**Kick-off: compact guided air cylinder**

A distributor of automation parts wants a small guided air cylinder under its own label. Its customers build machines that clamp, lift, stop and push small work, and they have no room for a separate guide. We make it under contract, 20,000 a year. It sells in the middle of the market: cost matters, but a leak or a loose plate costs the distributor a customer.

**Performance**
- 12 mm bore, double acting, 10 mm stroke, +1.5/0.
- Filtered air from 0.12 to 1.0 MPa, proof 1.5 MPa. Pushes a 40 N working load at 0.5 MPa. Speed up to 500 mm/s.
- The tool face carries 24 N (2.4 kg) across the stroke and 0.39 N m about the stroke axis, anywhere in the travel.
- It stops that payload from full speed by itself, at both ends.
- Rotational play at the tool face: 0.1° each way at most.
- −10 to 60 °C, indoors, never lubricated by the user. Seals can be replaced.

**Size:** retracted, within 60 mm along the stroke, 70 mm wide and 30 mm thick. At most 250 g.

**Interfaces, fixed by machines already drilled**
- Tool face: four M4 threads on 48 × 14 mm; 3 mm dowel hole and slot 23 mm apart.
- Body, broad faces: M4 cap screws through from one, M5 threads in the other, both on 23 × 20 mm, first pair 5 mm from the front. Dowel hole and slot beside the threads.
- Body, rear: four M4 threads on 50 × 18 mm, dowel hole and slot.
- Slots for M4 hexagon bolts, 37 mm apart.
- Customers' round 4 mm magnetic switches, on both broad faces.
- M5 air ports on a broad face and on a narrow side, for fitting studs up to 4 mm long; one pair leaves us plugged.
- Room for a 27 × 5 mm label.

We have machining, grinding, moulding and assembly in house, with regular suppliers of castings, profiles, pressings, plating, heat treatment, seals, bearings and fasteners.

## Design

**Keeping the plate from turning**

The bore is given: 12 mm has 113 mm² of area, so 0.5 MPa pushes with 56.5 N and 1.0 MPa with 113 N. Guiding the tool face is the harder part.

A square or hexagonal piston rod would be the smallest answer. At 3 mm from the axis, though, 0.1° is only 0.005 mm, and no slide of this price holds that clearance. Two round guide rods, one each side of the cylinder, give the play a long lever. At 41 mm pitch, 0.05 mm of diametral clearance turns the plate 0.05/41 rad, or 0.07° each way. Guides stacked above the bore lose on thickness: a 14 mm closure seat, a 10 mm bush and three 2 mm walls use up all 30 mm before any switch groove.

The worst case is full travel, with the tool face 23.5 mm ahead of the body. Each rod takes half the side load, 12 N, and the torque adds 390/41 = 9.5 N to one of them, so I design for 21.5 N. An 8 mm rod then bends at 21.5 × 23.5 / 49 = 10 MPa. Strength would allow a thinner rod, but the end needs an M5 thread, and 8 mm leaves 1.5 mm of wall round it.

Bush length matters more. In a 20 mm bush the edge pressure is 21.5/(8 × 20) × (1 + 6 × 33.5/20) = 1.5 MPa, or 0.75 MPa m/s at full speed. A 12 mm bush would reach 1.8, about all that oil-filled sintered bronze carries. So I buy 8 × 10 × 20 mm bronze bushes, which also need no oil from the user. Ball bushes would run more freely, but they need hardened rods and cost more than this market bears. The rods are C45, ground, then chromed to leave 0.03 to 0.045 mm of play, and polished. At 42 mm long they still fill the bush at full travel, with 4.5 mm to spare.

The piston rod must not become a third bearing. The bushes let the slide shift 0.025 mm sideways. The rod has 0.02 mm each side in its collar, and the collar floats nearly 0.03 mm in the body.

**Packing the body**

The fixed bolt pattern sets the guide pitch. Outward from the axis come the 7 mm radius of the front seat, a wall, an M5 thread at 11.5 mm, another wall and the bush. At 20.5 mm the walls are at least 2.2 and 1.8 mm. Thickness comes from the bolt slots: bush radius 5, wall 1.8, head room 4.2 and lip 2 make 13 mm, so the body is 26 mm thick. The rear threads, 25 mm out, need 2 mm of metal outside them, which gives 58 mm of width.

Slots and switch grooves run the whole length, so the body is a slice of 6063-T6 extrusion and they cost no machining. A solid block would weigh 159 g before cutting, against about 90 g finished. A die casting could form the ports too, but its pores may open under a honed bore. The slice is machined from five sides, honed and hard anodised.

**Stopping 2.4 kg in under a millimetre**

Payload and slide together are 2.5 kg, so at 0.5 m/s they carry 0.31 J. Hard faces that gave 0.05 mm would see over 12 kN. An air cushion needs length that I don't have. I use two moulded urethane bumpers: a ring 3 mm thick ahead of the piston and a 2.5 mm pad behind it. With a modulus of 40 MPa, the front ring's 56 mm² squeezes by 0.9 mm at about 0.7 kN. Urethane stiffens as it is squeezed and the air keeps pushing, so I carry 1.1 kN through every part as an estimate still to be tested.

At the front stop the payload pulls on the screws. The M3 centre bolt, at 1 N m, clamps with 1/(0.2 × 0.003) = 1.67 kN. The piston rod's M4.5 × 0.5 stud, at 1.4 N m, clamps with 1.55 kN. Both exceed 1.1 kN, but clamping by torque strays by up to 30%, which could leave the stud 1.09, so that must be measured. The stud's 3.8 mm relief sees 1,550/11.3 = 137 MPa, or 234 with the stop's pull in full, plus torsion while tightening, against more than 400 for hard cold-drawn 303 stainless.

**Closing the bore**

A blind bore would save a cover, but a through bore hones cleanly and lets the piston enter from the rear, so its seal never crosses the front air hole. Each end gets a turned aluminium closure with an O-ring, held by a DIN 472 ring. These rings also make the seals replaceable. At 1.1 kN the rear groove bears about 100 MPa, against some 170 for the body.

The front ring is 14 mm and the rear 13 mm. Squeezed for fitting, a 13 mm ring's lugs reach in to a radius of 2.9 mm and would foul the 6 mm piston rod; a 14 mm ring leaves 3.3 mm.

Along the bore, land, ring, collar, bumper, travel, piston, bumper, cover, ring and land add up to 1.5 + 1 + 5.5 + 3 + 10.5 + 9 + 2.5 + 3 + 1 + 2 = 39 mm. The travel of 10.5 mm keeps parts that stray by 0.4 mm inside +1.5/0.

**Air from either face**

Each M5 port has its floor at 6.9 mm, and every air way leaves below a 4 mm stud. One slanted 2 mm drilling joins both front ports to the bore. At the rear a lengthwise drilling, met by a short one from the side port, joins the two ports, and a pressed and staked steel ball closes it. From there a 1.3 mm feed runs to the chamber. At full speed air passes it at 56,500/1.33 mm/s, or about 42.5 m/s, which is modest. It is an awkward hole, 11 diameters deep, drilled in a jig through the bore's mouth, and it passes a mounting hole with 0.8 mm of wall. I accept that to keep both port faces.

A slit ring magnet on the piston works the switches. If the unit is bolted on by its rear face, a small notch lets each guide bore breathe.

**The plate and the order of assembly**

The plate is steel, 56 × 22 × 7 mm, nickel plated. An M5 bolt's 3 kN presses each guide rod's end on 18.7 mm², or 160 MPa, which is too near yield for a soft aluminium. The rod pilots are loose, so the bushes set the pitch.

The ball and bushes are pressed in first, the bushes on a sizing mandrel. The piston, rod, magnet, seal and bumpers go in greased from the rear, then the head cover and its ring. The collar follows from the front. The guide rods and plate are bolted up retracted, and the centre bolt comes last, so the piston rod finds its own place. A spanner holds the rod by its flats in the 6 mm gap behind the plate. Plugs, leak test and label finish the job. For new seals, the plate and two rings come off.

**Check against the brief**

- Stroke: met, 10.5 mm.
- 40 N at 0.5 MPa: to be tested. At full travel and full side load the bushes press on the rods with 80 to 120 N in all, so friction at 0.1 takes 8 to 12 N and leaves 4 to 8 N for the seals.
- Starting at 0.12 MPa: not shown. The air then pulls with 10 N, and the loaded bushes alone may take 8 to 12. The buyer must still say whether it starts loaded; if so, it needs bushes with less friction.
- 500 mm/s, proof pressure and temperature range: to be tested.
- Side load and torque: met for a load acting at the tool face, at full travel, the worst place, at 10 MPa in the rod, where C45 yields above 300, and 0.75 MPa m/s in the bush, against 1.8. A payload whose centre lies further ahead loads the bushes more and must be checked. The tool face droops about 0.08 mm in the play.
- Rotational play: met, 0.07°.
- Stopping the payload: to be tested. One weak place is the piston rod's shoulder in the piston, 9.4 mm² that already bears 165 MPa from the stud; the rear stop adds to it. Taken in full, it makes (1,550 + 1,100)/9.4 = 282 MPa. That is over the 275 or so at which 6061-T6 yields and the 240 of soft 303, so the piston is 7075-T6 and the rod hard cold-drawn 303, which both yield above 400 and cost somewhat more. Nearer to its limit is the plate behind the centre bolt: the rod's front end bears on 13 mm² of it, and (1,670 + 1,100)/13 = 213 MPa, where its steel yields at 235. That is under a tenth to spare on an estimate, and a bolt clamping 30% harder would use it up, so the plate needs a stronger steel.
- Size: met, 52 × 61.2 × 26 mm over the plugs.
- Mass: met by estimate, 220 g.
- Mounting, tool, switch, port and label interfaces: met for fit; whether the magnet works the customers' switches is to be tested.
- Replaceable seals, no user lubrication: met by layout; grease life to be tested.
- No leaks, no loose plate: to be tested by cycling; thread locker secures the plate's screws.
- Cost: not costed; due before release.

One hazard stays open: the gap behind the plate closes to 6 mm under power, so the machine must guard it. Leaving fingers a safe 25 mm would make the unit 39 + 25 + 7 = 71 mm long, so the assembly instructions packed with it demand a fixed guard over the gap and state the air's pull, 85 N at 1.0 MPa. Whether the distributor accepts this is still to be asked.

design.py (build123d, millimetres) builds the pieces and their assembly, and ends with product, the parts list, where each made piece names the folder of its shop programs. Its other words: bodies: what moves as one, the first standing still; joins: how the copies of a body hold; joints: a tree, each at 0 in the pose drawn; flexible: thin and springy; stops: copies that meet at the end of a range; order: each copy with the way it comes from, and how far; show: about six seconds of the product at work; stands: false if it is held, hung or bolted down; mounted: what a wall, door or bench holds; carries: the load of its use; yearly: how many are made in a year; spec: the ratings, loads, sizes and flows of such a product; drives: what moves each axis; tools: tool points with their payload.

FILE: design.py
"""Compact guided air cylinder with slide bearings: 12 mm bore, 10 mm stroke, double acting.

x runs along the stroke, from the body's front face toward the plate. The face with the working
ports (the top) looks toward +y, the face with the T-slots (the underside) toward -y, the label
side up and the plugged side down. Round pieces are built along z, rearward from their front face.
"""
from math import atan2, cos, degrees, hypot, pi, radians, sin, tan

from build123d import *


# Ratings
BORE = 12
STROKE = 10
OVERTRAVEL = 0.5  # the stroke is sold as +1.5/0, and the parts between the stops stray by 0.4
RATED_MPA, MOST_MPA = 0.5, 1.0
SPEED, LOAD_RATIO = 500, 0.7
SIDE_LOAD, PLATE_TORQUE = 24, 390  # N, N mm

# Shop practice
LEAD_IN = 0.3
EDGE_BREAK, SHOULDER_BREAK = 0.2, 0.1
DRILL_POINT = 140
PITCH = {3: 0.5, 4: 0.7, 4.5: 0.5, 5: 0.8}
CLEARANCE_HOLE = {3: 3.4, 5: 5.5}
TAP_LEAD, TAP_RUN_OUT = 1.5, 1.5  # pitches: a form E tap's lead beyond the full thread, and the room under its tip
REAM_STOCK = 0.2
REAM_RUN_OUT = 1

# Body section
BODY_L, BODY_W, BODY_T = 39, 58, 26
CORNER_R, PROFILE_R = 0.8, 0.3
GUIDE_PITCH = 41
RAIL_DROP, RAIL_FROM, RAIL_FLANK = 0.8, 22.6, 0.5
TOP_RAIL_DROP = 0.5
BAND_DROP, BAND_HALF, BAND_FLANK = 1, 7.8, 0.8
TROUGH_Y = 9.2
WIDE_TROUGH = (9.7, 20.9, 22.6)  # floor from, floor to, outer rim
VEE_TROUGH = (9.9, 11.1, 13.6)
SIDE_RIM, SIDE_FLOOR_HALF, SIDE_DEPTH = 7.5, 5.9, 2.7
PORT_LAND_Y = 3.5
CROWN_R = 7.4
SWITCH_D, SWITCH_MOUTH, SWITCH_PITCH, SWITCH_Y = 4.2, 3, 8, 10
T_PITCH, T_NECK, T_HEAD, T_LIP, T_DEPTH, T_CROWN_R = 37, 4.4, 7.4, 2, 7.2, 6.8  # takes an M4 hexagon bolt

# Cylinder bore; the depths at each end count from that end's face
FRONT_MOUTH, FRONT_RING_DEPTH, FRONT_SEAT = 14, 1.5, 3.5  # leaves room to close the ring round the piston rod
REAR_MOUTH, REAR_RING_DEPTH = 13, 2
RING_T, RING_GROOVE_H, RING_GROOVE_W = 1, 0.3, 1.1  # DIN 472, 14 x 1 and 13 x 1
REAR_SEAT = 3.5
COVER_BORE, COVER_BORE_DEPTH = 12.6, 7.4  # the cover's gasket passes the ring groove, and the piston seal the rear feed, unsqueezed
SEAT_CONE = 30  # every step of the bore leads a seal in
END_FLOAT = 0.15  # of each closure between its cone and its ring, so that the ring always enters

# Guides
GUIDE_D = 8
GUIDE_PLAY, GUIDE_L = 0.05, 42  # chrome leaves 0.03 to 0.045 in the H7 bush, or 0.065 degrees each way at the plate
GUIDE_BORE = 9.7
BUSH_D, BUSH_L, BUSH_PRESS = 10, 20, 0.03
BUSH_NOSE_L, BUSH_NOSE = 0.5, 0.1
VENT_R, VENT_DEPTH = 3, 0.8  # lets a guide bore breathe when the rear face is bolted on

# Mounting faces
MOUNT_PITCH, MOUNT_DEPTHS = 23, (5, 25)
MOUNT_HOLE, MOUNT_CBORE, MOUNT_CBORE_DEPTH = 4.3, 8, 4.5  # for ISO 4762 M4
MOUNT_THREAD, MOUNT_THREAD_L = 5, 10
REAR_PATTERN, REAR_THREAD, REAR_THREAD_L = (50, 18), 4, 10
DOWEL_D, DOWEL_L, DOWEL_DEPTH = 3, 6, 15  # H7, for ISO 2338 pins
DOWEL_SLOT, DOWEL_SLOT_L = 3.5, 3

# Air ways
PORT_THREAD, PORT_THREAD_L = 5, 4.5  # ISO 16030 M5 ports for studs up to 4 long; every air way leaves below the stud
TOP_PORT_Z, TOP_PORT_DEPTHS = -18, (10, 32)
SIDE_PORT_Y, SIDE_PORT_DEPTHS = 8, (10, 23)
GALLERY_D, GALLERY_L = 2, 17
SIDE_DRILLING_D = 1.6  # from the rear side port to the gallery
FRONT_FEED_D, FRONT_FEED_L, FRONT_FEED_ANGLE, FRONT_FEED_Y = 2, 19.5, 10, 7.5
REAR_FEED_D, REAR_FEED_L, REAR_FEED_ANGLE, REAR_FEED_DEPTH = 1.3, 14.7, 29, 6.3
BALL_D, BALL_SEAT, BALL_SEAT_L, BALL_SUNK = 2.5, 2.45, 2.2, 1.45

# Plate
PLATE_W, PLATE_H, PLATE_T, PLATE_GAP = 56, 22, 7, 6
TOOL_PATTERN, TOOL_THREAD = (48, 14), 4
NICKEL_UM = 5
GUIDE_PILOT, GUIDE_PILOT_D = 1, 8.15  # loose, so that the bushes set the rods' pitch
GUIDE_BOLT, GUIDE_BOLT_L, GUIDE_TAP_L = 5, 10, 9.5
GUIDE_HEAD_D, GUIDE_HEAD_H, GUIDE_KEY, GUIDE_KEY_DEPTH = 8.5, 3.5, 3, 2.7  # DIN 7984
GUIDE_CBORE, CENTRE_CBORE, BOLT_SUNK = 9, 6, 3.7
CENTRE_BOLT, CENTRE_BOLT_L, CENTRE_TAP_L = 3, 8, 6
CENTRE_HEAD_D, CENTRE_HEAD_H, CENTRE_KEY, CENTRE_KEY_DEPTH = 5.5, 3, 2.5, 1.6  # ISO 4762

# Piston rod
ROD_D, ROD_PLAY = 6, 0.04
ROD_FLATS, ROD_FLATS_L, ROD_RAMP = 5, 3.5, 30  # the flats run out in ramps that the rod seal rides up
STUD, STUD_L, STUD_CHAMFER = 4.5, 6, 0.35  # M4.5 x 0.5
RELIEF_D, RELIEF_W, RELIEF_R, RELIEF_RAMP = 3.8, 1, 0.4, 30

# Piston, retracted; its grooves count from its own front face
PISTON_DEPTH, PISTON_L, PISTON_PLAY = 21.5, 9, 0.1
PISTON_PILOT, PISTON_RECESS, PISTON_ROOT = 1.3, 1.5, 8
MAGNET_AT, MAGNET_L, MAGNET_D, MAGNET_PLAY, MAGNET_SLIT = 1.5, 4, 11.5, 0.1, 0.5
PISTON_SEAL_AT, PISTON_GROOVE_W = 6.5, 1.5
PISTON_SEAL_W, PISTON_SEAL_H, PISTON_SEAL_FOOT, PISTON_SEAL_CROWN = 1.3, 2.25, 0.6, 0.9

# Bumpers of 90 Shore A urethane: the front one's lip snaps into a groove in the rod, the rear one's bead into a groove in the piston.
STOP_FORCE = 1100
FRONT_BUMPER_D, FRONT_BUMPER_T, FRONT_BUMPER_BORE = 10.5, 3, 6.2
BUMPER_LIP_D, BUMPER_LIP_T = 5.2, 1
REAR_BUMPER_D, REAR_BUMPER_VENT, STEM_D = 9, 2.5, 5.5  # vented, so that no trapped air blows it out
AIR_GROOVE_W, AIR_GROOVE_DEPTH = 1, 0.4  # lets the air in behind a seated bumper
BEAD_D, BEAD_T, BEAD_GROOVE_D, BUMPER_PLAY = 6.3, 0.7, 6.4, 0.2

# Collar and head cover
CLOSURE_PLAY = 0.08  # anodising takes 0.025 of it
ROD_SEAL_AT, ROD_GROOVE_W, ROD_SEAL_D, ROD_SEAL_W = 0.9, 2.2, 9, 2
LIP_T, LIP_SPREAD, HEEL_PLAY = 0.35, 0.15, 0.05
GASKET_CORD, GASKET_DEPTH, GASKET_GROOVE_W = 1, 0.8, 1.3
COLLAR_GASKET_AT, COVER_GASKET_AT, COVER_L = 3.5, 0.7, 3
RING_SIZES = {13: (3.6, 1.8, 1.5), 14: (3.7, 1.9, 1.7)}  # DIN 472: lug height, back width, pliers' hole
RING_OFFSET, LUG_D, LUG_ANGLE = 0.35, 3.2, 35

# Plugs and label
PLUG_AF, PLUG_HEAD, PLUG_L, PLUG_SLOT, PLUG_TIP = 7, 2.7, 3.5, 1, 0.5  # the short stud of M5 air fittings; it bears 30 N at proof
WASHER_D, WASHER_T = 7, 0.5
LABEL_L, LABEL_W, LABEL_T, LABEL_R = 27, 5, 0.1, 0.5

# Worked out
AXIS_Z = BODY_W / 2 + WASHER_T + PLUG_HEAD
GUIDE_ZS = (GUIDE_PITCH / 2, -GUIDE_PITCH / 2)
PLATE_FACE = PLATE_GAP + PLATE_T
PLATE_DOWEL_D = DOWEL_D + 2 * NICKEL_UM / 1000  # the nickel closes the plate's dowel holes to H7
FRONT_STEPS = [(FRONT_MOUTH, FRONT_SEAT)]
REAR_STEPS = [(REAR_MOUTH, REAR_SEAT), (COVER_BORE, COVER_BORE_DEPTH)]
COLLAR_DEPTH = FRONT_RING_DEPTH + RING_T
TRAVEL = STROKE + OVERTRAVEL
COLLAR_L = PISTON_DEPTH - FRONT_BUMPER_T - TRAVEL - COLLAR_DEPTH
COVER_DEPTH = BODY_L - REAR_RING_DEPTH - RING_T - COVER_L
REAR_BUMPER_T = COVER_DEPTH - PISTON_DEPTH - PISTON_L
ROD_L = PLATE_GAP + PISTON_DEPTH + PISTON_PILOT
BUMPER_GROOVE_W, BEAD_GROOVE_W = BUMPER_LIP_T + BUMPER_PLAY, BEAD_T + BUMPER_PLAY
SIDE_DRILLING_L = BODY_W / 2 + TOP_PORT_Z
PISTON_AREA = pi * BORE**2 / 4

# The body's faces and the plate's back, each looking outward
FRONT = Plane((0, 0, 0), x_dir=(0, 0, 1), z_dir=(1, 0, 0))
REAR = Plane((-BODY_L, 0, 0), x_dir=(0, 0, 1), z_dir=(-1, 0, 0))
TOP = Plane((0, BODY_T / 2, 0), x_dir=(-1, 0, 0), z_dir=(0, 1, 0))
UNDERSIDE = Plane((0, -BODY_T / 2, 0), x_dir=(1, 0, 0), z_dir=(0, -1, 0))
PORT_SIDE = Plane((0, 0, -BODY_W / 2), x_dir=(-1, 0, 0), z_dir=(0, 0, -1))
PLATE_BACK = Plane((0, 0, -PLATE_T), x_dir=(1, 0, 0), z_dir=(0, 0, -1))

# Hole places on those faces and on the plate; the first dowel hole of a pair is the slotted one
GUIDE_SPOTS = [(z, 0) for z in GUIDE_ZS]
DOWEL_SPOTS = [(MOUNT_PITCH / 2, 0), (-MOUNT_PITCH / 2, 0)]
CORNERS = [(1, 1), (1, -1), (-1, -1), (-1, 1)]
REAR_SPOTS = [(i * REAR_PATTERN[0] / 2, j * REAR_PATTERN[1] / 2) for i, j in CORNERS]
TOOL_SPOTS = [(i * TOOL_PATTERN[0] / 2, j * TOOL_PATTERN[1] / 2) for i, j in CORNERS]
TOP_MOUNT_SPOTS = [(depth, z) for z, _ in DOWEL_SPOTS for depth in MOUNT_DEPTHS]
UNDER_MOUNT_SPOTS = [(-depth, z) for depth, z in TOP_MOUNT_SPOTS]
UNDER_DOWEL_SPOTS = [(-DOWEL_DEPTH, z) for z, _ in DOWEL_SPOTS]
TOP_PORT_SPOTS = [(depth, TOP_PORT_Z) for depth in TOP_PORT_DEPTHS]
SIDE_PORT_SPOTS = [(depth, SIDE_PORT_Y) for depth in SIDE_PORT_DEPTHS]
BALL_SPOT = (TOP_PORT_Z, SIDE_PORT_Y)

HANGING = (Align.CENTER, Align.CENTER, Align.MAX)
STANDING = (Align.CENTER, Align.CENTER, Align.MIN)


def cone_length(large, small, half_angle):
    return (large - small) / 2 / tan(radians(half_angle))


def point_length(d):
    return cone_length(d, 0, DRILL_POINT / 2)


def tap_depth(d, full):
    """How far the tap's tip goes for that length of full thread."""
    return full + TAP_LEAD * PITCH[d]


def core_depth(d, full):
    return tap_depth(d, full) + TAP_RUN_OUT * PITCH[d]


def mouth(d):
    """The diameter of the lead-in chamfer at an end of the cylinder bore."""
    return d + 2 * LEAD_IN


def half_section(*steps):
    """The face to revolve about z, through (diameter, depth) steps."""
    with BuildSketch(Plane.XZ) as section:
        Polygon(*[(d / 2, -depth) for d, depth in steps], align=None)
    return section.sketch


def groove_section(inner, outer, depth, width):
    return half_section((inner, depth), (outer, depth), (outer, depth + width), (inner, depth + width))


def stepped_hole(*steps, point=False):
    """The room of a hole through (diameter, depth) steps, with a flat floor or a drill's point."""
    d, depth = steps[-1]
    with BuildPart() as hole:
        revolve(half_section((0, 0), *steps, (0, depth + point * point_length(d))), Axis.Z)
    return hole.part


def drilled_hole(d, depth):
    return stepped_hole((d, 0), (d, depth), point=True)


def chamfered_hole(d, depth, edge=LEAD_IN):
    return stepped_hole((d + 2 * edge, 0), (d, edge), (d, depth))


def tapped_hole(d, full, point=True):
    core, tip = d - PITCH[d], tap_depth(d, full)
    return stepped_hole((d + 2 * EDGE_BREAK, 0), (d, EDGE_BREAK), (d, tip), (core, tip), (core, core_depth(d, full)), point=point)


def dowel_hole():
    drill = DOWEL_D - REAM_STOCK
    return stepped_hole((DOWEL_D + 2 * EDGE_BREAK, 0), (DOWEL_D, EDGE_BREAK), (DOWEL_D, DOWEL_L),
                        (drill, DOWEL_L), (drill, DOWEL_L + REAM_RUN_OUT), point=True)


def dowel_slot(spots, width=DOWEL_D):
    """The slot of a pair of dowel holes, long toward the other hole."""
    along = Vector(spots[0]) - Vector(spots[1])
    angle = degrees(atan2(along.Y, along.X))
    length = width + DOWEL_SLOT - DOWEL_D
    with BuildPart() as slot:
        with BuildSketch():
            SlotOverall(length, width, rotation=angle)
        extrude(amount=-DOWEL_SLOT_L)
        with BuildSketch():
            SlotOverall(length + 2 * EDGE_BREAK, width + 2 * EDGE_BREAK, rotation=angle)
        extrude(amount=-EDGE_BREAK, taper=45)
    return slot.part


def closure_seat(ring_depth, steps):
    """One end of the bore: lead-in, ring groove, and (diameter, depth) steps that each end in a cone. The closure sits on the first."""
    outer = steps[0][0]
    groove, groove_end = outer + 2 * RING_GROOVE_H, ring_depth + RING_GROOVE_W
    outline = [(mouth(outer), 0), (outer, LEAD_IN), (outer, ring_depth), (groove, ring_depth), (groove, groove_end), (outer, groove_end)]
    for (d, depth), smaller in zip(steps, [d for d, _ in steps[1:]] + [BORE]):
        outline += [(d, depth), (smaller, depth + cone_length(d, smaller, SEAT_CONE))]
    return stepped_hole(*outline)


def pattern(face, spots, hole):
    """Copies of a hole at places on a face."""
    return [face.location * Pos(*spot) * hole for spot in spots]


def body_section():
    """The outline of the extrusion, drawn in (y, z)."""
    top, side, band = BODY_T / 2, BODY_W / 2, BODY_T / 2 - BAND_DROP
    floor, flank = side - SIDE_DEPTH, SIDE_RIM - SIDE_FLOOR_HALF
    underside = [(-band, BAND_HALF), (-top, BAND_HALF + BAND_FLANK), (-top, RAIL_FROM),
                 (RAIL_DROP - top, RAIL_FROM + RAIL_FLANK), (RAIL_DROP - top, side),
                 (-SIDE_RIM, side), (-SIDE_FLOOR_HALF, floor)]
    label_half = [(SIDE_FLOOR_HALF, floor), (SIDE_RIM, side), (top - TOP_RAIL_DROP, side), (top - TOP_RAIL_DROP, WIDE_TROUGH[2]),
                  (TROUGH_Y, WIDE_TROUGH[1]), (TROUGH_Y, WIDE_TROUGH[0]), (band, BAND_HALF)]
    port_half = [(PORT_LAND_Y - flank, floor), (PORT_LAND_Y, side), (top, side), (top, VEE_TROUGH[2]),
                 (TROUGH_Y, VEE_TROUGH[1]), (TROUGH_Y, VEE_TROUGH[0]), (band, BAND_HALF)]
    with BuildSketch() as section:
        Polygon(*[(y, -z) for y, z in underside + port_half], *reversed(underside + label_half), align=None)
        # Crowns that follow the guide bores in the side troughs
        with Locations(*[(0, z) for z in GUIDE_ZS]):
            Circle(CROWN_R)
        # T-slots, whose floors bulge round the guide bores
        with Locations((-top, T_PITCH / 2), (-top, -T_PITCH / 2)):
            Rectangle(T_DEPTH, T_NECK, align=(Align.MIN, Align.CENTER), mode=Mode.SUBTRACT)
            with Locations((T_LIP, 0)):
                Rectangle(T_DEPTH - T_LIP, T_HEAD, align=(Align.MIN, Align.CENTER), mode=Mode.SUBTRACT)
        with Locations(*[(0, z) for z in GUIDE_ZS]):
            Circle(T_CROWN_R)
        # Switch grooves
        with GridLocations(2 * SWITCH_Y, SWITCH_PITCH, 2, 2):
            Circle(SWITCH_D / 2, mode=Mode.SUBTRACT)
        with GridLocations(2 * band, SWITCH_PITCH, 2, 2):
            Rectangle(SWITCH_MOUTH, SWITCH_MOUTH, mode=Mode.SUBTRACT)
        corners = [(v.X, v.Y) for v in section.vertices() if hypot(v.X, v.Y) > hypot(band, side)]
        at_corner = lambda v: any(hypot(v.X - y, v.Y - z) < PROFILE_R for y, z in corners)
        fillet([v for v in sharp_vertices(section.face()) if not at_corner(v)], PROFILE_R)
        fillet(section.vertices().filter_by(at_corner), CORNER_R)
    return section.sketch


def sharp_vertices(face):
    """The vertices at which a face's outline has a kink."""
    def kinked(vertex):
        a, b = [edge.tangent_at(end) for edge in face.edges() for end in (0, 1) if (edge @ end - Vector(vertex)).length < 1e-4]
        return a.cross(b).length > 0.01
    return face.vertices().filter_by(kinked)


def feeds():
    """The slanted air ways as (start, looking back along the drill; diameter; length).

    The front one runs from the floor of its side port through the floor of its top port into the bore.
    The rear one is drilled through the bore's mouth, from just ahead of the head cover out to the gallery.
    """
    floor = Vector(-SIDE_PORT_DEPTHS[0], FRONT_FEED_Y, core_depth(PORT_THREAD, PORT_THREAD_L) - BODY_W / 2)
    inward = Vector(0, 0, 1).rotate(Axis.X, FRONT_FEED_ANGLE)
    radial, slant = Vector(0, SIDE_PORT_Y, TOP_PORT_Z).normalized(), radians(REAR_FEED_ANGLE)
    wall = Vector(REAR_FEED_DEPTH - BODY_L, 0, 0) + radial * COVER_BORE / 2
    outward = radial * cos(slant) + Vector(sin(slant), 0, 0)
    lead = REAR_FEED_D / 2
    return [(Plane(floor - inward * lead, z_dir=-inward), FRONT_FEED_D, FRONT_FEED_L + lead),
            (Plane(wall - outward * lead, z_dir=-outward), REAR_FEED_D, REAR_FEED_L + lead)]


def make_body():
    with BuildPart() as body:
        extrude(Plane.YZ * body_section(), amount=BODY_L, dir=(-1, 0, 0))
        # Cylinder bore with a seat at each end
        with Locations(FRONT):
            Hole(BORE / 2)
        add(FRONT * closure_seat(FRONT_RING_DEPTH, FRONT_STEPS), mode=Mode.SUBTRACT)
        add(REAR * closure_seat(REAR_RING_DEPTH, REAR_STEPS), mode=Mode.SUBTRACT)
        # Guide bores, bush seats and vent notches
        add(pattern(REAR, GUIDE_SPOTS, chamfered_hole(GUIDE_BORE, BODY_L)), mode=Mode.SUBTRACT)
        add(pattern(FRONT, GUIDE_SPOTS, chamfered_hole(BUSH_D, BUSH_L)), mode=Mode.SUBTRACT)
        for z in GUIDE_ZS:
            with BuildSketch(Plane.XY.offset(z)):
                with Locations((VENT_DEPTH - VENT_R - BODY_L, 0)):
                    Circle(VENT_R)
            extrude(amount=(BODY_W - GUIDE_PITCH) / 2, dir=(0, 0, z), mode=Mode.SUBTRACT)
        # Through bolts from the top, threads from the underside
        with Locations(TOP), Locations(*TOP_MOUNT_SPOTS):
            CounterBoreHole(MOUNT_HOLE / 2, MOUNT_CBORE / 2, MOUNT_CBORE_DEPTH)
        mount_thread = chamfered_hole(MOUNT_THREAD, tap_depth(MOUNT_THREAD, MOUNT_THREAD_L), EDGE_BREAK)
        add(pattern(UNDERSIDE, UNDER_MOUNT_SPOTS, mount_thread), mode=Mode.SUBTRACT)
        # Rear threads, and dowel holes in both mounting faces
        add(pattern(REAR, REAR_SPOTS, tapped_hole(REAR_THREAD, REAR_THREAD_L)), mode=Mode.SUBTRACT)
        for face, spots in ((UNDERSIDE, UNDER_DOWEL_SPOTS), (REAR, DOWEL_SPOTS)):
            add(pattern(face, spots, dowel_hole()), mode=Mode.SUBTRACT)
            add(pattern(face, spots[:1], dowel_slot(spots)), mode=Mode.SUBTRACT)
        # Four flat-floored ports; the rear side port is drilled on to the gallery
        port = tapped_hole(PORT_THREAD, PORT_THREAD_L, point=False)
        add(pattern(TOP, TOP_PORT_SPOTS, port) + pattern(PORT_SIDE, SIDE_PORT_SPOTS, port), mode=Mode.SUBTRACT)
        add(pattern(PORT_SIDE, SIDE_PORT_SPOTS[1:], drilled_hole(SIDE_DRILLING_D, SIDE_DRILLING_L)), mode=Mode.SUBTRACT)
        # The gallery joins the two rear ports, and a ball closes its mouth
        gallery = stepped_hole((BALL_SEAT + 2 * EDGE_BREAK, 0), (BALL_SEAT, EDGE_BREAK), (BALL_SEAT, BALL_SEAT_L),
                               (GALLERY_D, BALL_SEAT_L), (GALLERY_D, GALLERY_L), point=True)
        add(pattern(REAR, [BALL_SPOT], gallery), mode=Mode.SUBTRACT)
        add([start * drilled_hole(d, length) for start, d, length in feeds()], mode=Mode.SUBTRACT)
    return body.part


def make_plate():
    with BuildPart() as plate:
        Box(PLATE_W, PLATE_H, PLATE_T, align=HANGING)
        chamfer(plate.edges().filter_by(Plane.XY), EDGE_BREAK)
        # Tool threads and dowel holes go through, chamfered on both faces
        for face in (Plane.XY, PLATE_BACK):
            add(pattern(face, TOOL_SPOTS, chamfered_hole(TOOL_THREAD, PLATE_T)), mode=Mode.SUBTRACT)
            add(pattern(face, DOWEL_SPOTS, chamfered_hole(PLATE_DOWEL_D, PLATE_T, EDGE_BREAK)), mode=Mode.SUBTRACT)
        add(pattern(Plane.XY, DOWEL_SPOTS[:1], dowel_slot(DOWEL_SPOTS, PLATE_DOWEL_D)), mode=Mode.SUBTRACT)
        # Sunk bolts, and pilots for the guide rods
        Hole(CLEARANCE_HOLE[CENTRE_BOLT] / 2)
        add(chamfered_hole(CENTRE_CBORE, BOLT_SUNK), mode=Mode.SUBTRACT)
        with Locations(*GUIDE_SPOTS):
            Hole(CLEARANCE_HOLE[GUIDE_BOLT] / 2)
        add(pattern(Plane.XY, GUIDE_SPOTS, chamfered_hole(GUIDE_CBORE, BOLT_SUNK)), mode=Mode.SUBTRACT)
        add(pattern(PLATE_BACK, GUIDE_SPOTS, chamfered_hole(GUIDE_PILOT_D, GUIDE_PILOT)), mode=Mode.SUBTRACT)
    return plate.part


def make_guide_rod():
    with BuildPart() as rod:
        Cylinder((GUIDE_D - GUIDE_PLAY) / 2, GUIDE_L, align=HANGING)
        chamfer(rod.edges().filter_by(GeomType.CIRCLE), LEAD_IN)
        add(tapped_hole(GUIDE_BOLT, GUIDE_TAP_L), mode=Mode.SUBTRACT)
    return rod.part


def make_slide_bush():
    outside = BUSH_D + BUSH_PRESS
    with BuildPart() as bush:
        revolve(half_section((GUIDE_D, 0), (outside, 0), (outside, BUSH_L - BUSH_NOSE_L),
                             (outside - 2 * BUSH_NOSE, BUSH_L), (GUIDE_D, BUSH_L)), Axis.Z)
        chamfer(bush.edges().filter_by(GeomType.CIRCLE).group_by(SortBy.RADIUS)[0], LEAD_IN)
    return bush.part


def stud_outline():
    """The stud as (diameter, depth) steps from the rod's shoulder: relief, ramp, thread and tip."""
    ramp_at, tip = ROD_L + RELIEF_W, ROD_L + STUD_L
    return [(RELIEF_D, ROD_L), (RELIEF_D, ramp_at), (STUD, ramp_at + cone_length(STUD, RELIEF_D, RELIEF_RAMP)),
            (STUD, tip - STUD_CHAMFER), (STUD - 2 * STUD_CHAMFER, tip)]


def make_piston_rod():
    with BuildPart() as rod:
        Cylinder((ROD_D - ROD_PLAY) / 2, ROD_L, align=HANGING)
        chamfer(rod.edges().sort_by(Axis.Z)[-1], LEAD_IN)
        chamfer(rod.edges().sort_by(Axis.Z)[0], SHOULDER_BREAK)
        # Stud for the piston, with its rounded thread relief
        revolve(half_section((0, ROD_L), *stud_outline(), (0, ROD_L + STUD_L)), Axis.Z)
        fillet(rod.edges().filter_by(GeomType.CIRCLE).filter_by_position(Axis.Z, -ROD_L - STUD_L / 2, 0).group_by(SortBy.RADIUS)[0], RELIEF_R)
        # The front bumper's groove ends at the piston's face
        groove_at = ROD_L - PISTON_PILOT - BUMPER_GROOVE_W
        revolve(groove_section(BUMPER_LIP_D, ROD_D, groove_at, BUMPER_GROOVE_W), Axis.Z, mode=Mode.SUBTRACT)
        # Spanner flats and the centre bolt's thread
        ramp_end = ROD_FLATS_L + cone_length(ROD_D, ROD_FLATS, ROD_RAMP)
        with BuildSketch(Plane.YZ):
            Polygon((ROD_FLATS / 2, 0), (ROD_FLATS / 2, -ROD_FLATS_L), (ROD_D / 2, -ramp_end), (ROD_D / 2, 0), align=None)
            mirror(about=Plane.YZ)
        extrude(amount=ROD_D / 2, both=True, mode=Mode.SUBTRACT)
        add(tapped_hole(CENTRE_BOLT, CENTRE_TAP_L), mode=Mode.SUBTRACT)
    return rod.part


def make_piston():
    rear = Plane((0, 0, -PISTON_L), z_dir=(0, 0, -1))
    with BuildPart() as piston:
        Cylinder((BORE - PISTON_PLAY) / 2, PISTON_L, align=HANGING)
        chamfer(piston.edges().filter_by(GeomType.CIRCLE), LEAD_IN)
        revolve(groove_section(PISTON_ROOT, BORE, MAGNET_AT, MAGNET_L), Axis.Z, mode=Mode.SUBTRACT)
        revolve(groove_section(PISTON_ROOT, BORE, PISTON_SEAL_AT, PISTON_GROOVE_W), Axis.Z, mode=Mode.SUBTRACT)
        # Tapped through; the front recess pilots the rod, the rear one holds the bumper
        Hole(STUD / 2)
        add(chamfered_hole(ROD_D, PISTON_PILOT), mode=Mode.SUBTRACT)
        add(Pos(0, 0, -PISTON_PILOT) * chamfered_hole(RELIEF_D, RELIEF_W, RELIEF_R), mode=Mode.SUBTRACT)  # clears the stud's fillet
        add(rear * chamfered_hole(STEM_D, PISTON_RECESS), mode=Mode.SUBTRACT)
        revolve(groove_section(0, BEAD_GROOVE_D, PISTON_L - PISTON_RECESS, BEAD_GROOVE_W), Axis.Z, mode=Mode.SUBTRACT)
    return piston.part


def closure_outline(outer, inner, seat, length):
    """A closure's outside as (diameter, depth) steps from its ring: flange, seat cone and spigot."""
    flange, spigot = outer - CLOSURE_PLAY, inner - CLOSURE_PLAY
    on_cone = lambda d: (d, seat - END_FLOAT + cone_length(outer, d, SEAT_CONE))
    return [(flange - 2 * SHOULDER_BREAK, 0), (flange, SHOULDER_BREAK), on_cone(flange), on_cone(spigot),
            (spigot, length - LEAD_IN), (spigot - 2 * LEAD_IN, length)]


def collar_outline():
    return closure_outline(FRONT_MOUTH, BORE, FRONT_SEAT - COLLAR_DEPTH, COLLAR_L)


def make_collar():
    with BuildPart() as collar:
        revolve(half_section((ROD_D, 0), *collar_outline(), (ROD_D, COLLAR_L)), Axis.Z)
        chamfer(collar.edges().filter_by(GeomType.CIRCLE).group_by(SortBy.RADIUS)[0], LEAD_IN)
        revolve(groove_section(BORE - 2 * GASKET_DEPTH, BORE, COLLAR_GASKET_AT, GASKET_GROOVE_W), Axis.Z, mode=Mode.SUBTRACT)
        revolve(groove_section(0, ROD_SEAL_D, ROD_SEAL_AT, ROD_GROOVE_W), Axis.Z, mode=Mode.SUBTRACT)
    return collar.part


def cover_outline():
    """The head cover's outside, from its inner face."""
    outline = closure_outline(REAR_MOUTH, COVER_BORE, REAR_SEAT - REAR_RING_DEPTH - RING_T, COVER_L)
    return [(d, COVER_L - depth) for d, depth in reversed(outline)]


def make_head_cover():
    with BuildPart() as cover:
        revolve(half_section((0, 0), *cover_outline(), (0, COVER_L)), Axis.Z)
        revolve(groove_section(COVER_BORE - 2 * GASKET_DEPTH, COVER_BORE, COVER_GASKET_AT, GASKET_GROOVE_W), Axis.Z, mode=Mode.SUBTRACT)
    return cover.part


def make_front_bumper():
    with BuildPart() as bumper:
        Cylinder(FRONT_BUMPER_D / 2, FRONT_BUMPER_T, align=HANGING)
        CounterBoreHole(BUMPER_LIP_D / 2, FRONT_BUMPER_BORE / 2, FRONT_BUMPER_T - BUMPER_LIP_T)
        Box(AIR_GROOVE_W, BORE, AIR_GROOVE_DEPTH, align=HANGING, mode=Mode.SUBTRACT)
    return bumper.part


def make_rear_bumper():
    with BuildPart() as bumper:
        Cylinder(BEAD_D / 2, BEAD_T, align=HANGING)
        chamfer(bumper.edges().sort_by(Axis.Z)[-1], LEAD_IN)
        Cylinder(STEM_D / 2, PISTON_RECESS, align=HANGING)
        with Locations((0, 0, -PISTON_RECESS)):
            Cylinder(REAR_BUMPER_D / 2, REAR_BUMPER_T, align=HANGING)
        Hole(REAR_BUMPER_VENT / 2)
        with Locations((0, 0, -PISTON_RECESS - REAR_BUMPER_T)):
            Box(AIR_GROOVE_W, BORE, AIR_GROOVE_DEPTH, align=STANDING, mode=Mode.SUBTRACT)
    return bumper.part


def make_magnet():
    with BuildPart() as magnet:
        Cylinder(MAGNET_D / 2, MAGNET_L - MAGNET_PLAY, align=HANGING)
        Hole(PISTON_ROOT / 2)
        Box(MAGNET_D, MAGNET_SLIT, MAGNET_L, align=(Align.MIN, Align.CENTER, Align.MAX), mode=Mode.SUBTRACT)
    return magnet.part


def make_piston_seal():
    """A foot on the groove's root and a narrow round crown, at its free size."""
    with BuildPart() as seal:
        with BuildSketch(Plane.XZ):
            with Locations((PISTON_ROOT / 2, 0)):
                Rectangle(PISTON_SEAL_FOOT, PISTON_SEAL_W, align=(Align.MIN, Align.CENTER))
            with Locations(((PISTON_ROOT + PISTON_SEAL_H) / 2, 0)):
                SlotOverall(PISTON_SEAL_H, PISTON_SEAL_CROWN)
        revolve(axis=Axis.Z)
    return seal.part


def make_rod_seal():
    """A U-cup with its lips spread toward the pressure, at its free size."""
    inner, outer = ROD_D - 2 * LIP_SPREAD, ROD_SEAL_D + 2 * LIP_SPREAD
    heel_in, heel_out, waist = ROD_D + HEEL_PLAY, ROD_SEAL_D - HEEL_PLAY, ROD_SEAL_W / 2
    with BuildPart() as seal:
        revolve(half_section((heel_in, 0), (heel_out, 0), (heel_out, waist), (outer, ROD_SEAL_W), (outer - 2 * LIP_T, ROD_SEAL_W),
                             ((inner + outer) / 2, waist), (inner + 2 * LIP_T, ROD_SEAL_W), (inner, ROD_SEAL_W), (heel_in, waist)), Axis.Z)
    return seal.part


def make_gasket(seat):
    """An O-ring, stretched on the root of its groove."""
    with BuildPart() as gasket:
        Torus(seat / 2 - GASKET_DEPTH + GASKET_CORD / 2, GASKET_CORD / 2)
    return gasket.part


def make_retaining_ring(size):
    lug_h, back, hole = RING_SIZES[size]
    outer = size / 2 + RING_GROOVE_H
    lug_at = outer - lug_h + LUG_D / 2
    with BuildPart() as ring:
        with BuildSketch():
            Circle(outer)
            with Locations((0, RING_OFFSET)):
                Circle(outer - back + RING_OFFSET, mode=Mode.SUBTRACT)
            Rectangle(2 * lug_at * sin(radians(LUG_ANGLE)), size, align=(Align.CENTER, Align.MIN), mode=Mode.SUBTRACT)
            with PolarLocations(lug_at, 2, 90 - LUG_ANGLE, 2 * LUG_ANGLE, endpoint=True):
                Circle(LUG_D / 2)
                Circle(hole / 2, mode=Mode.SUBTRACT)
        extrude(amount=-RING_T)
    return ring.part


def make_socket_screw(d, length, head_d, head_h, key, key_depth):
    with BuildPart() as screw:
        Cylinder(head_d / 2, head_h, align=STANDING)
        Cylinder(d / 2, length, align=HANGING)
        ends = screw.edges().filter_by(GeomType.CIRCLE).sort_by(Axis.Z)
        chamfer([ends[0], ends[-1]], LEAD_IN)
        with BuildSketch(Plane.XY.offset(head_h)):
            RegularPolygon(key / 2, 6, major_radius=False)
        extrude(amount=-key_depth, mode=Mode.SUBTRACT)
    return screw.part


def make_guide_bolt():
    return make_socket_screw(GUIDE_BOLT, GUIDE_BOLT_L, GUIDE_HEAD_D, GUIDE_HEAD_H, GUIDE_KEY, GUIDE_KEY_DEPTH)


def make_centre_bolt():
    return make_socket_screw(CENTRE_BOLT, CENTRE_BOLT_L, CENTRE_HEAD_D, CENTRE_HEAD_H, CENTRE_KEY, CENTRE_KEY_DEPTH)


def make_port_plug():
    with BuildPart() as plug:
        with BuildSketch():
            hexagon = RegularPolygon(PLUG_AF / 2, 6, major_radius=False)
        extrude(amount=PLUG_HEAD)
        # Corners turned off on both faces
        corners = 2 * (hexagon.radius + EDGE_BREAK)
        revolve(half_section((0, 0), (WASHER_D - EDGE_BREAK, 0), (corners, -LEAD_IN), (corners, LEAD_IN - PLUG_HEAD),
                             (PLUG_AF - EDGE_BREAK, -PLUG_HEAD), (0, -PLUG_HEAD)), Axis.Z, mode=Mode.INTERSECT)
        Cylinder(PORT_THREAD / 2, PLUG_L, align=HANGING)
        chamfer(plug.edges().sort_by(Axis.Z)[0], PLUG_TIP)
        with Locations((0, 0, PLUG_HEAD)):
            Box(PLUG_SLOT, corners, PLUG_SLOT, align=HANGING, mode=Mode.SUBTRACT)
    return plug.part


def make_plug_washer():
    with BuildPart() as washer:
        Cylinder(WASHER_D / 2, WASHER_T, align=STANDING)
        Hole(PORT_THREAD / 2)
    return washer.part


def make_ball():
    with BuildPart() as ball:
        Sphere(BALL_D / 2)
    return ball.part


def make_label():
    """Film that lies on the crown round a guide bore, whose axis is x."""
    with BuildPart() as label:
        with BuildSketch(Plane.YZ):
            Circle(CROWN_R + LABEL_T)
            Circle(CROWN_R, mode=Mode.SUBTRACT)
        extrude(amount=LABEL_L, both=True)
        with BuildSketch():
            RectangleRounded(LABEL_L, LABEL_W, LABEL_R)
        extrude(amount=2 * CROWN_R, mode=Mode.INTERSECT)
    return label.part


def on_axis(x, z=0):
    """A round piece's place: its front face at x, its axis z above the piston's."""
    return Location((x, 0, AXIS_Z + z), (0, 90, 0))


if __name__ == "__main__":
    centre = Location((0, 0, AXIS_Z))
    side_ports = [centre * PORT_SIDE.location * Pos(*spot) for spot in SIDE_PORT_SPOTS]
    bush, guide_rod, guide_bolt = make_slide_bush(), make_guide_rod(), make_guide_bolt()
    plug, washer = make_port_plug(), make_plug_washer()
    assembly = Compound(children=[
        centre * make_body(),  # Body-1
        *[on_axis(0, z) * bush for z in GUIDE_ZS],  # Slide bush
        Location((BALL_SUNK - BODY_L, SIDE_PORT_Y, AXIS_Z + TOP_PORT_Z)) * make_ball(),  # Sealing ball-1
        on_axis(-COVER_DEPTH) * make_head_cover(),  # Head cover-1
        on_axis(-COVER_DEPTH - COVER_GASKET_AT - GASKET_GROOVE_W / 2) * make_gasket(COVER_BORE),  # Cover gasket-1
        on_axis(-COLLAR_DEPTH) * make_collar(),  # Collar-1
        on_axis(-COLLAR_DEPTH - COLLAR_GASKET_AT - GASKET_GROOVE_W / 2) * make_gasket(BORE),  # Collar gasket-1
        on_axis(-COLLAR_DEPTH - ROD_SEAL_AT) * make_rod_seal(),  # Rod seal-1
        on_axis(-FRONT_RING_DEPTH) * make_retaining_ring(FRONT_MOUTH),  # Front retaining ring-1
        on_axis(-COVER_DEPTH - COVER_L) * make_retaining_ring(REAR_MOUTH),  # Retaining ring-1
        *[port * washer for port in side_ports],  # Plug washer
        *[port * Pos(0, 0, WASHER_T) * plug for port in side_ports],  # Port plug
        Location((-BODY_L / 2, 0, AXIS_Z + GUIDE_PITCH / 2)) * make_label(),  # Label-1
        on_axis(-PISTON_DEPTH) * make_piston(),  # Piston-1
        on_axis(PLATE_GAP) * make_piston_rod(),  # Piston rod-1
        on_axis(-PISTON_DEPTH - MAGNET_AT - MAGNET_PLAY / 2) * make_magnet(),  # Magnet-1
        on_axis(-PISTON_DEPTH - PISTON_SEAL_AT - PISTON_GROOVE_W / 2) * make_piston_seal(),  # Piston seal-1
        on_axis(FRONT_BUMPER_T - PISTON_DEPTH) * make_front_bumper(),  # Front bumper-1
        on_axis(PISTON_RECESS - PISTON_L - PISTON_DEPTH) * make_rear_bumper(),  # Rear bumper-1
        centre * FRONT.offset(PLATE_FACE).location * make_plate(),  # Plate-1
        *[on_axis(PLATE_GAP + GUIDE_PILOT, z) * guide_rod for z in GUIDE_ZS],  # Guide rod
        *[on_axis(PLATE_FACE - BOLT_SUNK, z) * guide_bolt for z in GUIDE_ZS],  # Guide bolt
        on_axis(PLATE_FACE - BOLT_SUNK) * make_centre_bolt(),  # Centre bolt-1
    ])

AHEAD, BEHIND, ABOVE, BELOW = [1, 0, 0], [-1, 0, 0], [0, 0, 1], [0, 0, -1]
TOOL_POINT = [PLATE_FACE, 0, AXIS_Z]


def thread(male, d, start, end):
    return {"male": male, "d": d, "pitch": PITCH[d], "from": [0, 0, -start], "to": [0, 0, -end]}


def air_way(port, depth):
    """From a point in a port to the end of the bore that it feeds."""
    return {"of": "air", "bar": 10 * MOST_MPA, "in": port, "out": [-depth, 0, AXIS_Z - (BORE + REAR_BUMPER_D) / 4], "bore": 1}


product = {
    "name": "Compact guided air cylinder, 12 mm bore, 10 mm stroke",
    "yearly": 20000,
    "pieces": {
        "Body": {"folder": "body", "material": "aluminium 6063-T6", "finish": "anodised aluminium"},
        "Plate": {"folder": "plate", "material": "mild steel S235", "finish": "nickel"},
        "Guide rod": {"folder": "guide_rod", "material": "steel C45", "finish": "chrome"},
        "Slide bush": {"bought": "oil-impregnated sintered bronze bush 8 x 10 x 20", "material": "sintered bronze", "finish": "bronze", "grams": 3.9},
        "Piston rod": {"folder": "piston_rod", "material": "stainless steel 303", "finish": "stainless steel",  # hard cold-drawn bar that yields above 400 MPa
                       "threads": [thread(True, STUD, ROD_L + RELIEF_W, ROD_L + STUD_L)]},
        "Piston": {"folder": "piston", "material": "aluminium 7075-T6", "finish": "aluminium",
                   "threads": [thread(False, STUD, PISTON_PILOT, PISTON_L - PISTON_RECESS)]},
        "Collar": {"folder": "collar", "material": "aluminium 6061-T6", "finish": "aluminium"},
        "Head cover": {"folder": "head_cover", "material": "aluminium 6061-T6", "finish": "aluminium"},
        "Front bumper": {"folder": "front_bumper", "material": "TPU", "finish": "#d8c48a plastic"},
        "Rear bumper": {"folder": "rear_bumper", "material": "TPU", "finish": "#d8c48a plastic"},
        "Magnet": {"bought": "slit ring magnet 11.5 x 8 x 3.9, rubber-bonded ferrite", "material": "rubber NBR",
                   "finish": "#3b322c plastic", "grams": 0.9},  # the rubber is filled with ferrite
        "Piston seal": {"bought": "pneumatic piston seal 12 x 8 x 1.3, NBR 70", "material": "rubber NBR", "finish": "black rubber", "grams": 0.1},
        "Rod seal": {"bought": "pneumatic U-cup rod seal 6 x 9 x 2, NBR 70", "material": "rubber NBR", "finish": "black rubber", "grams": 0.1},
        "Collar gasket": {"bought": "O-ring 10 x 1, NBR 70", "material": "rubber NBR", "finish": "black rubber", "grams": 0.03},
        "Cover gasket": {"bought": "O-ring 10.5 x 1, NBR 70", "material": "rubber NBR", "finish": "black rubber", "grams": 0.04},
        "Retaining ring": {"bought": "internal circlip DIN 472 13 x 1, phosphated", "material": "spring steel",
                           "finish": "blackened steel", "grams": 0.4, "flexible": True},
        "Front retaining ring": {"bought": "internal circlip DIN 472 14 x 1, phosphated", "material": "spring steel",
                                 "finish": "blackened steel", "grams": 0.5, "flexible": True},
        "Sealing ball": {"bought": f"BALL {BALL_D}"},
        "Guide bolt": {"bought": "low head socket screw DIN 7984 M5x10, nickel plated", "material": "steel", "finish": "nickel",
                       "grams": 2.7, "threads": [thread(True, GUIDE_BOLT, 0, GUIDE_BOLT_L)]},
        "Centre bolt": {"bought": f"ISO4762 M{CENTRE_BOLT}x{CENTRE_BOLT_L}", "finish": "nickel"},
        "Port plug": {"bought": "slotted hexagon port plug M5, nickel plated", "material": "steel", "finish": "nickel",
                      "grams": 1.3, "threads": [thread(True, PORT_THREAD, 0, PLUG_L)]},
        "Plug washer": {"bought": "M5 sealing washer 5 x 7 x 0.5, PVC", "material": "PVC", "finish": "black plastic", "grams": 0.02},
        "Label": {"bought": "self-adhesive silver polyester label 27 x 5", "material": "PET", "finish": "#a4a4a4 plastic", "grams": 0.02},
    },
    "bodies": {
        "body": ["Body-1"],
        "slide": ["Piston-1", "Piston rod-1", "Magnet-1", "Piston seal-1", "Front bumper-1", "Rear bumper-1", "Plate-1",
                  "Guide rod-1", "Guide rod-2", "Guide bolt-1", "Guide bolt-2", "Centre bolt-1"],
    },
    "joins": [
        ["Slide bush-1", "Body-1", "press"], ["Slide bush-2", "Body-1", "press"],
        ["Sealing ball-1", "Body-1", "press"],  # it seals metal to metal, and the rim is then staked over it
        ["Front bumper-1", "Piston rod-1", "snap"], ["Rear bumper-1", "Piston-1", "snap"], ["Label-1", "Body-1", "glue"],
        # These four are screwed, with thread locker that a tool undoes; on the stud it also seals
        ["Piston rod-1", "Piston-1", "glue"], ["Centre bolt-1", "Piston rod-1", "glue"],
        ["Guide bolt-1", "Guide rod-1", "glue"], ["Guide bolt-2", "Guide rod-2", "glue"],
    ],
    # The gap behind the plate closes to 6 mm under power, with up to 85 N; the assembly instructions
    # state this pull and demand a fixed guard on the machine that carries the unit.
    "joints": [{"name": "stroke", "type": "slide", "on": "body", "moves": "slide", "at": [0, 0, AXIS_Z], "axis": AHEAD, "range": [0, TRAVEL]}],
    "stops": [{"joint": "stroke", "at": 0, "between": ["Rear bumper-1", "Head cover-1"]},
              {"joint": "stroke", "at": TRAVEL, "between": ["Front bumper-1", "Collar-1"]}],
    # Air is the only supply, 0.12 to 1.0 MPa from the machine's 5/2 valve: the rear port extends, the front port retracts.
    # The unit has no electrics; the magnet works switches that the user slides into the grooves.
    "drives": [{"joint": "stroke", "by": ["Body-1", "Piston-1"], "rated": round(PISTON_AREA * RATED_MPA),
                "peak": round(PISTON_AREA * MOST_MPA), "speed": SPEED, "brake": False}],  # pushing; pulling gives 42 and 85 N
    "tools": [{"on": "Plate-1", "at": TOOL_POINT, "payload_kg": SIDE_LOAD / 10}],  # carried across the rods, with the stroke level
    "carries": [{"on": ["Plate-1"], "newtons": SIDE_LOAD}],
    "stands": False,
    "mounted": ["Body-1"],
    "order": [
        {"put": ["Body-1"]},
        {"put": ["Sealing ball-1"], "from": BEHIND, "travel": 10},
        # The bushes are pressed in on a shouldered mandrel, which sizes their bores to H7.
        {"put": ["Slide bush-1", "Slide bush-2"], "from": AHEAD, "travel": 30},
        # The bore, all four seals and the piston rod are greased for life with lithium soap grease as they go in.
        {"group": "piston", "steps": [
            {"put": ["Piston-1"]},
            {"put": ["Piston rod-1"], "from": AHEAD, "travel": 15},  # 1.4 N m: 1.55 kN of preload, over the stops' force
            {"put": ["Magnet-1"], "from": ABOVE, "travel": 15},
            {"put": ["Piston seal-1"], "from": BEHIND, "travel": 8},
            {"put": ["Front bumper-1"], "from": AHEAD, "travel": 35},
            {"put": ["Rear bumper-1"], "from": BEHIND, "travel": 8}]},
        # The piston goes in rod first from the rear, so that its seal never meets the front feed.
        {"put": ["@piston"], "from": BEHIND, "travel": 50},
        {"group": "head cover", "steps": [
            {"put": ["Head cover-1"]},
            {"put": ["Cover gasket-1"], "from": AHEAD, "travel": 8}]},
        {"put": ["@head cover"], "from": BEHIND, "travel": 15},
        {"put": ["Retaining ring-1"], "from": BEHIND, "travel": 10},
        {"group": "collar", "steps": [
            {"put": ["Collar-1"]},
            {"put": ["Rod seal-1"], "from": AHEAD, "travel": 8},
            {"put": ["Collar gasket-1"], "from": BEHIND, "travel": 8}]},
        {"put": ["@collar"], "from": AHEAD, "travel": 25},
        {"put": ["Front retaining ring-1"], "from": AHEAD, "travel": 15},
        # The oiled guide rods stand in their bushes, retracted, while the plate is bolted on; soft jaws hold them behind the plate.
        {"put": ["Guide rod-1", "Guide rod-2"], "from": AHEAD, "travel": 45},
        {"put": ["Plate-1"], "from": AHEAD, "travel": 15},
        {"put": ["Guide bolt-1", "Guide bolt-2"], "from": AHEAD, "travel": 20},  # 3 N m
        {"put": ["Centre bolt-1"], "from": AHEAD, "travel": 20},  # 1 N m, with the piston rod held by its flats
        {"put": ["Plug washer-1", "Plug washer-2"], "from": BELOW, "travel": 8},
        {"put": ["Port plug-1", "Port plug-2"], "from": BELOW, "travel": 10},
        {"put": ["Label-1"], "from": ABOVE, "travel": 10},
    ],
    "show": [{"move": {"stroke": to}, "seconds": seconds} for to, seconds in
             [(TRAVEL, 1.2), (TRAVEL, 0.8), (0, 1.2), (0, 0.4), (TRAVEL, 0.6), (0, 0.6), (TRAVEL, 0.6), (0, 0.6)]],
    "spec": {
        "size": [BODY_L + PLATE_FACE, BODY_T, AXIS_Z + BODY_W / 2],
        "grams": 220,
        "mates": [["Body-1", "M5"], ["Body-1", "M4"], ["Plate-1", "M4"]],
        "work": [{"drive": "stroke", "by": "fluid", "out": "stroke", "travel": TRAVEL,
                  "newtons": round(LOAD_RATIO * PISTON_AREA * RATED_MPA), "rated": round(PISTON_AREA * RATED_MPA)}],
        "loads": [{"on": "Plate-1", "newtons": SIDE_LOAD, "way": [0, 1, 0], "at": TOOL_POINT},
                  {"on": "Plate-1", "newtons": PLATE_TORQUE / TOOL_SPOTS[0][0], "way": [0, 1, 0], "at": [PLATE_FACE, 0, AXIS_Z + TOOL_SPOTS[0][0]]},
                  {"joint": "stroke", "newtons": round(PISTON_AREA * MOST_MPA)},
                  {"joint": "stroke", "newtons": STOP_FORCE},
                  {"in": "Body-1", "bar": 10 * MOST_MPA}],
        "flows": [air_way([-depth, BODY_T / 2 - 1, AXIS_Z + TOP_PORT_Z], depth) for depth in TOP_PORT_DEPTHS],
    },
}
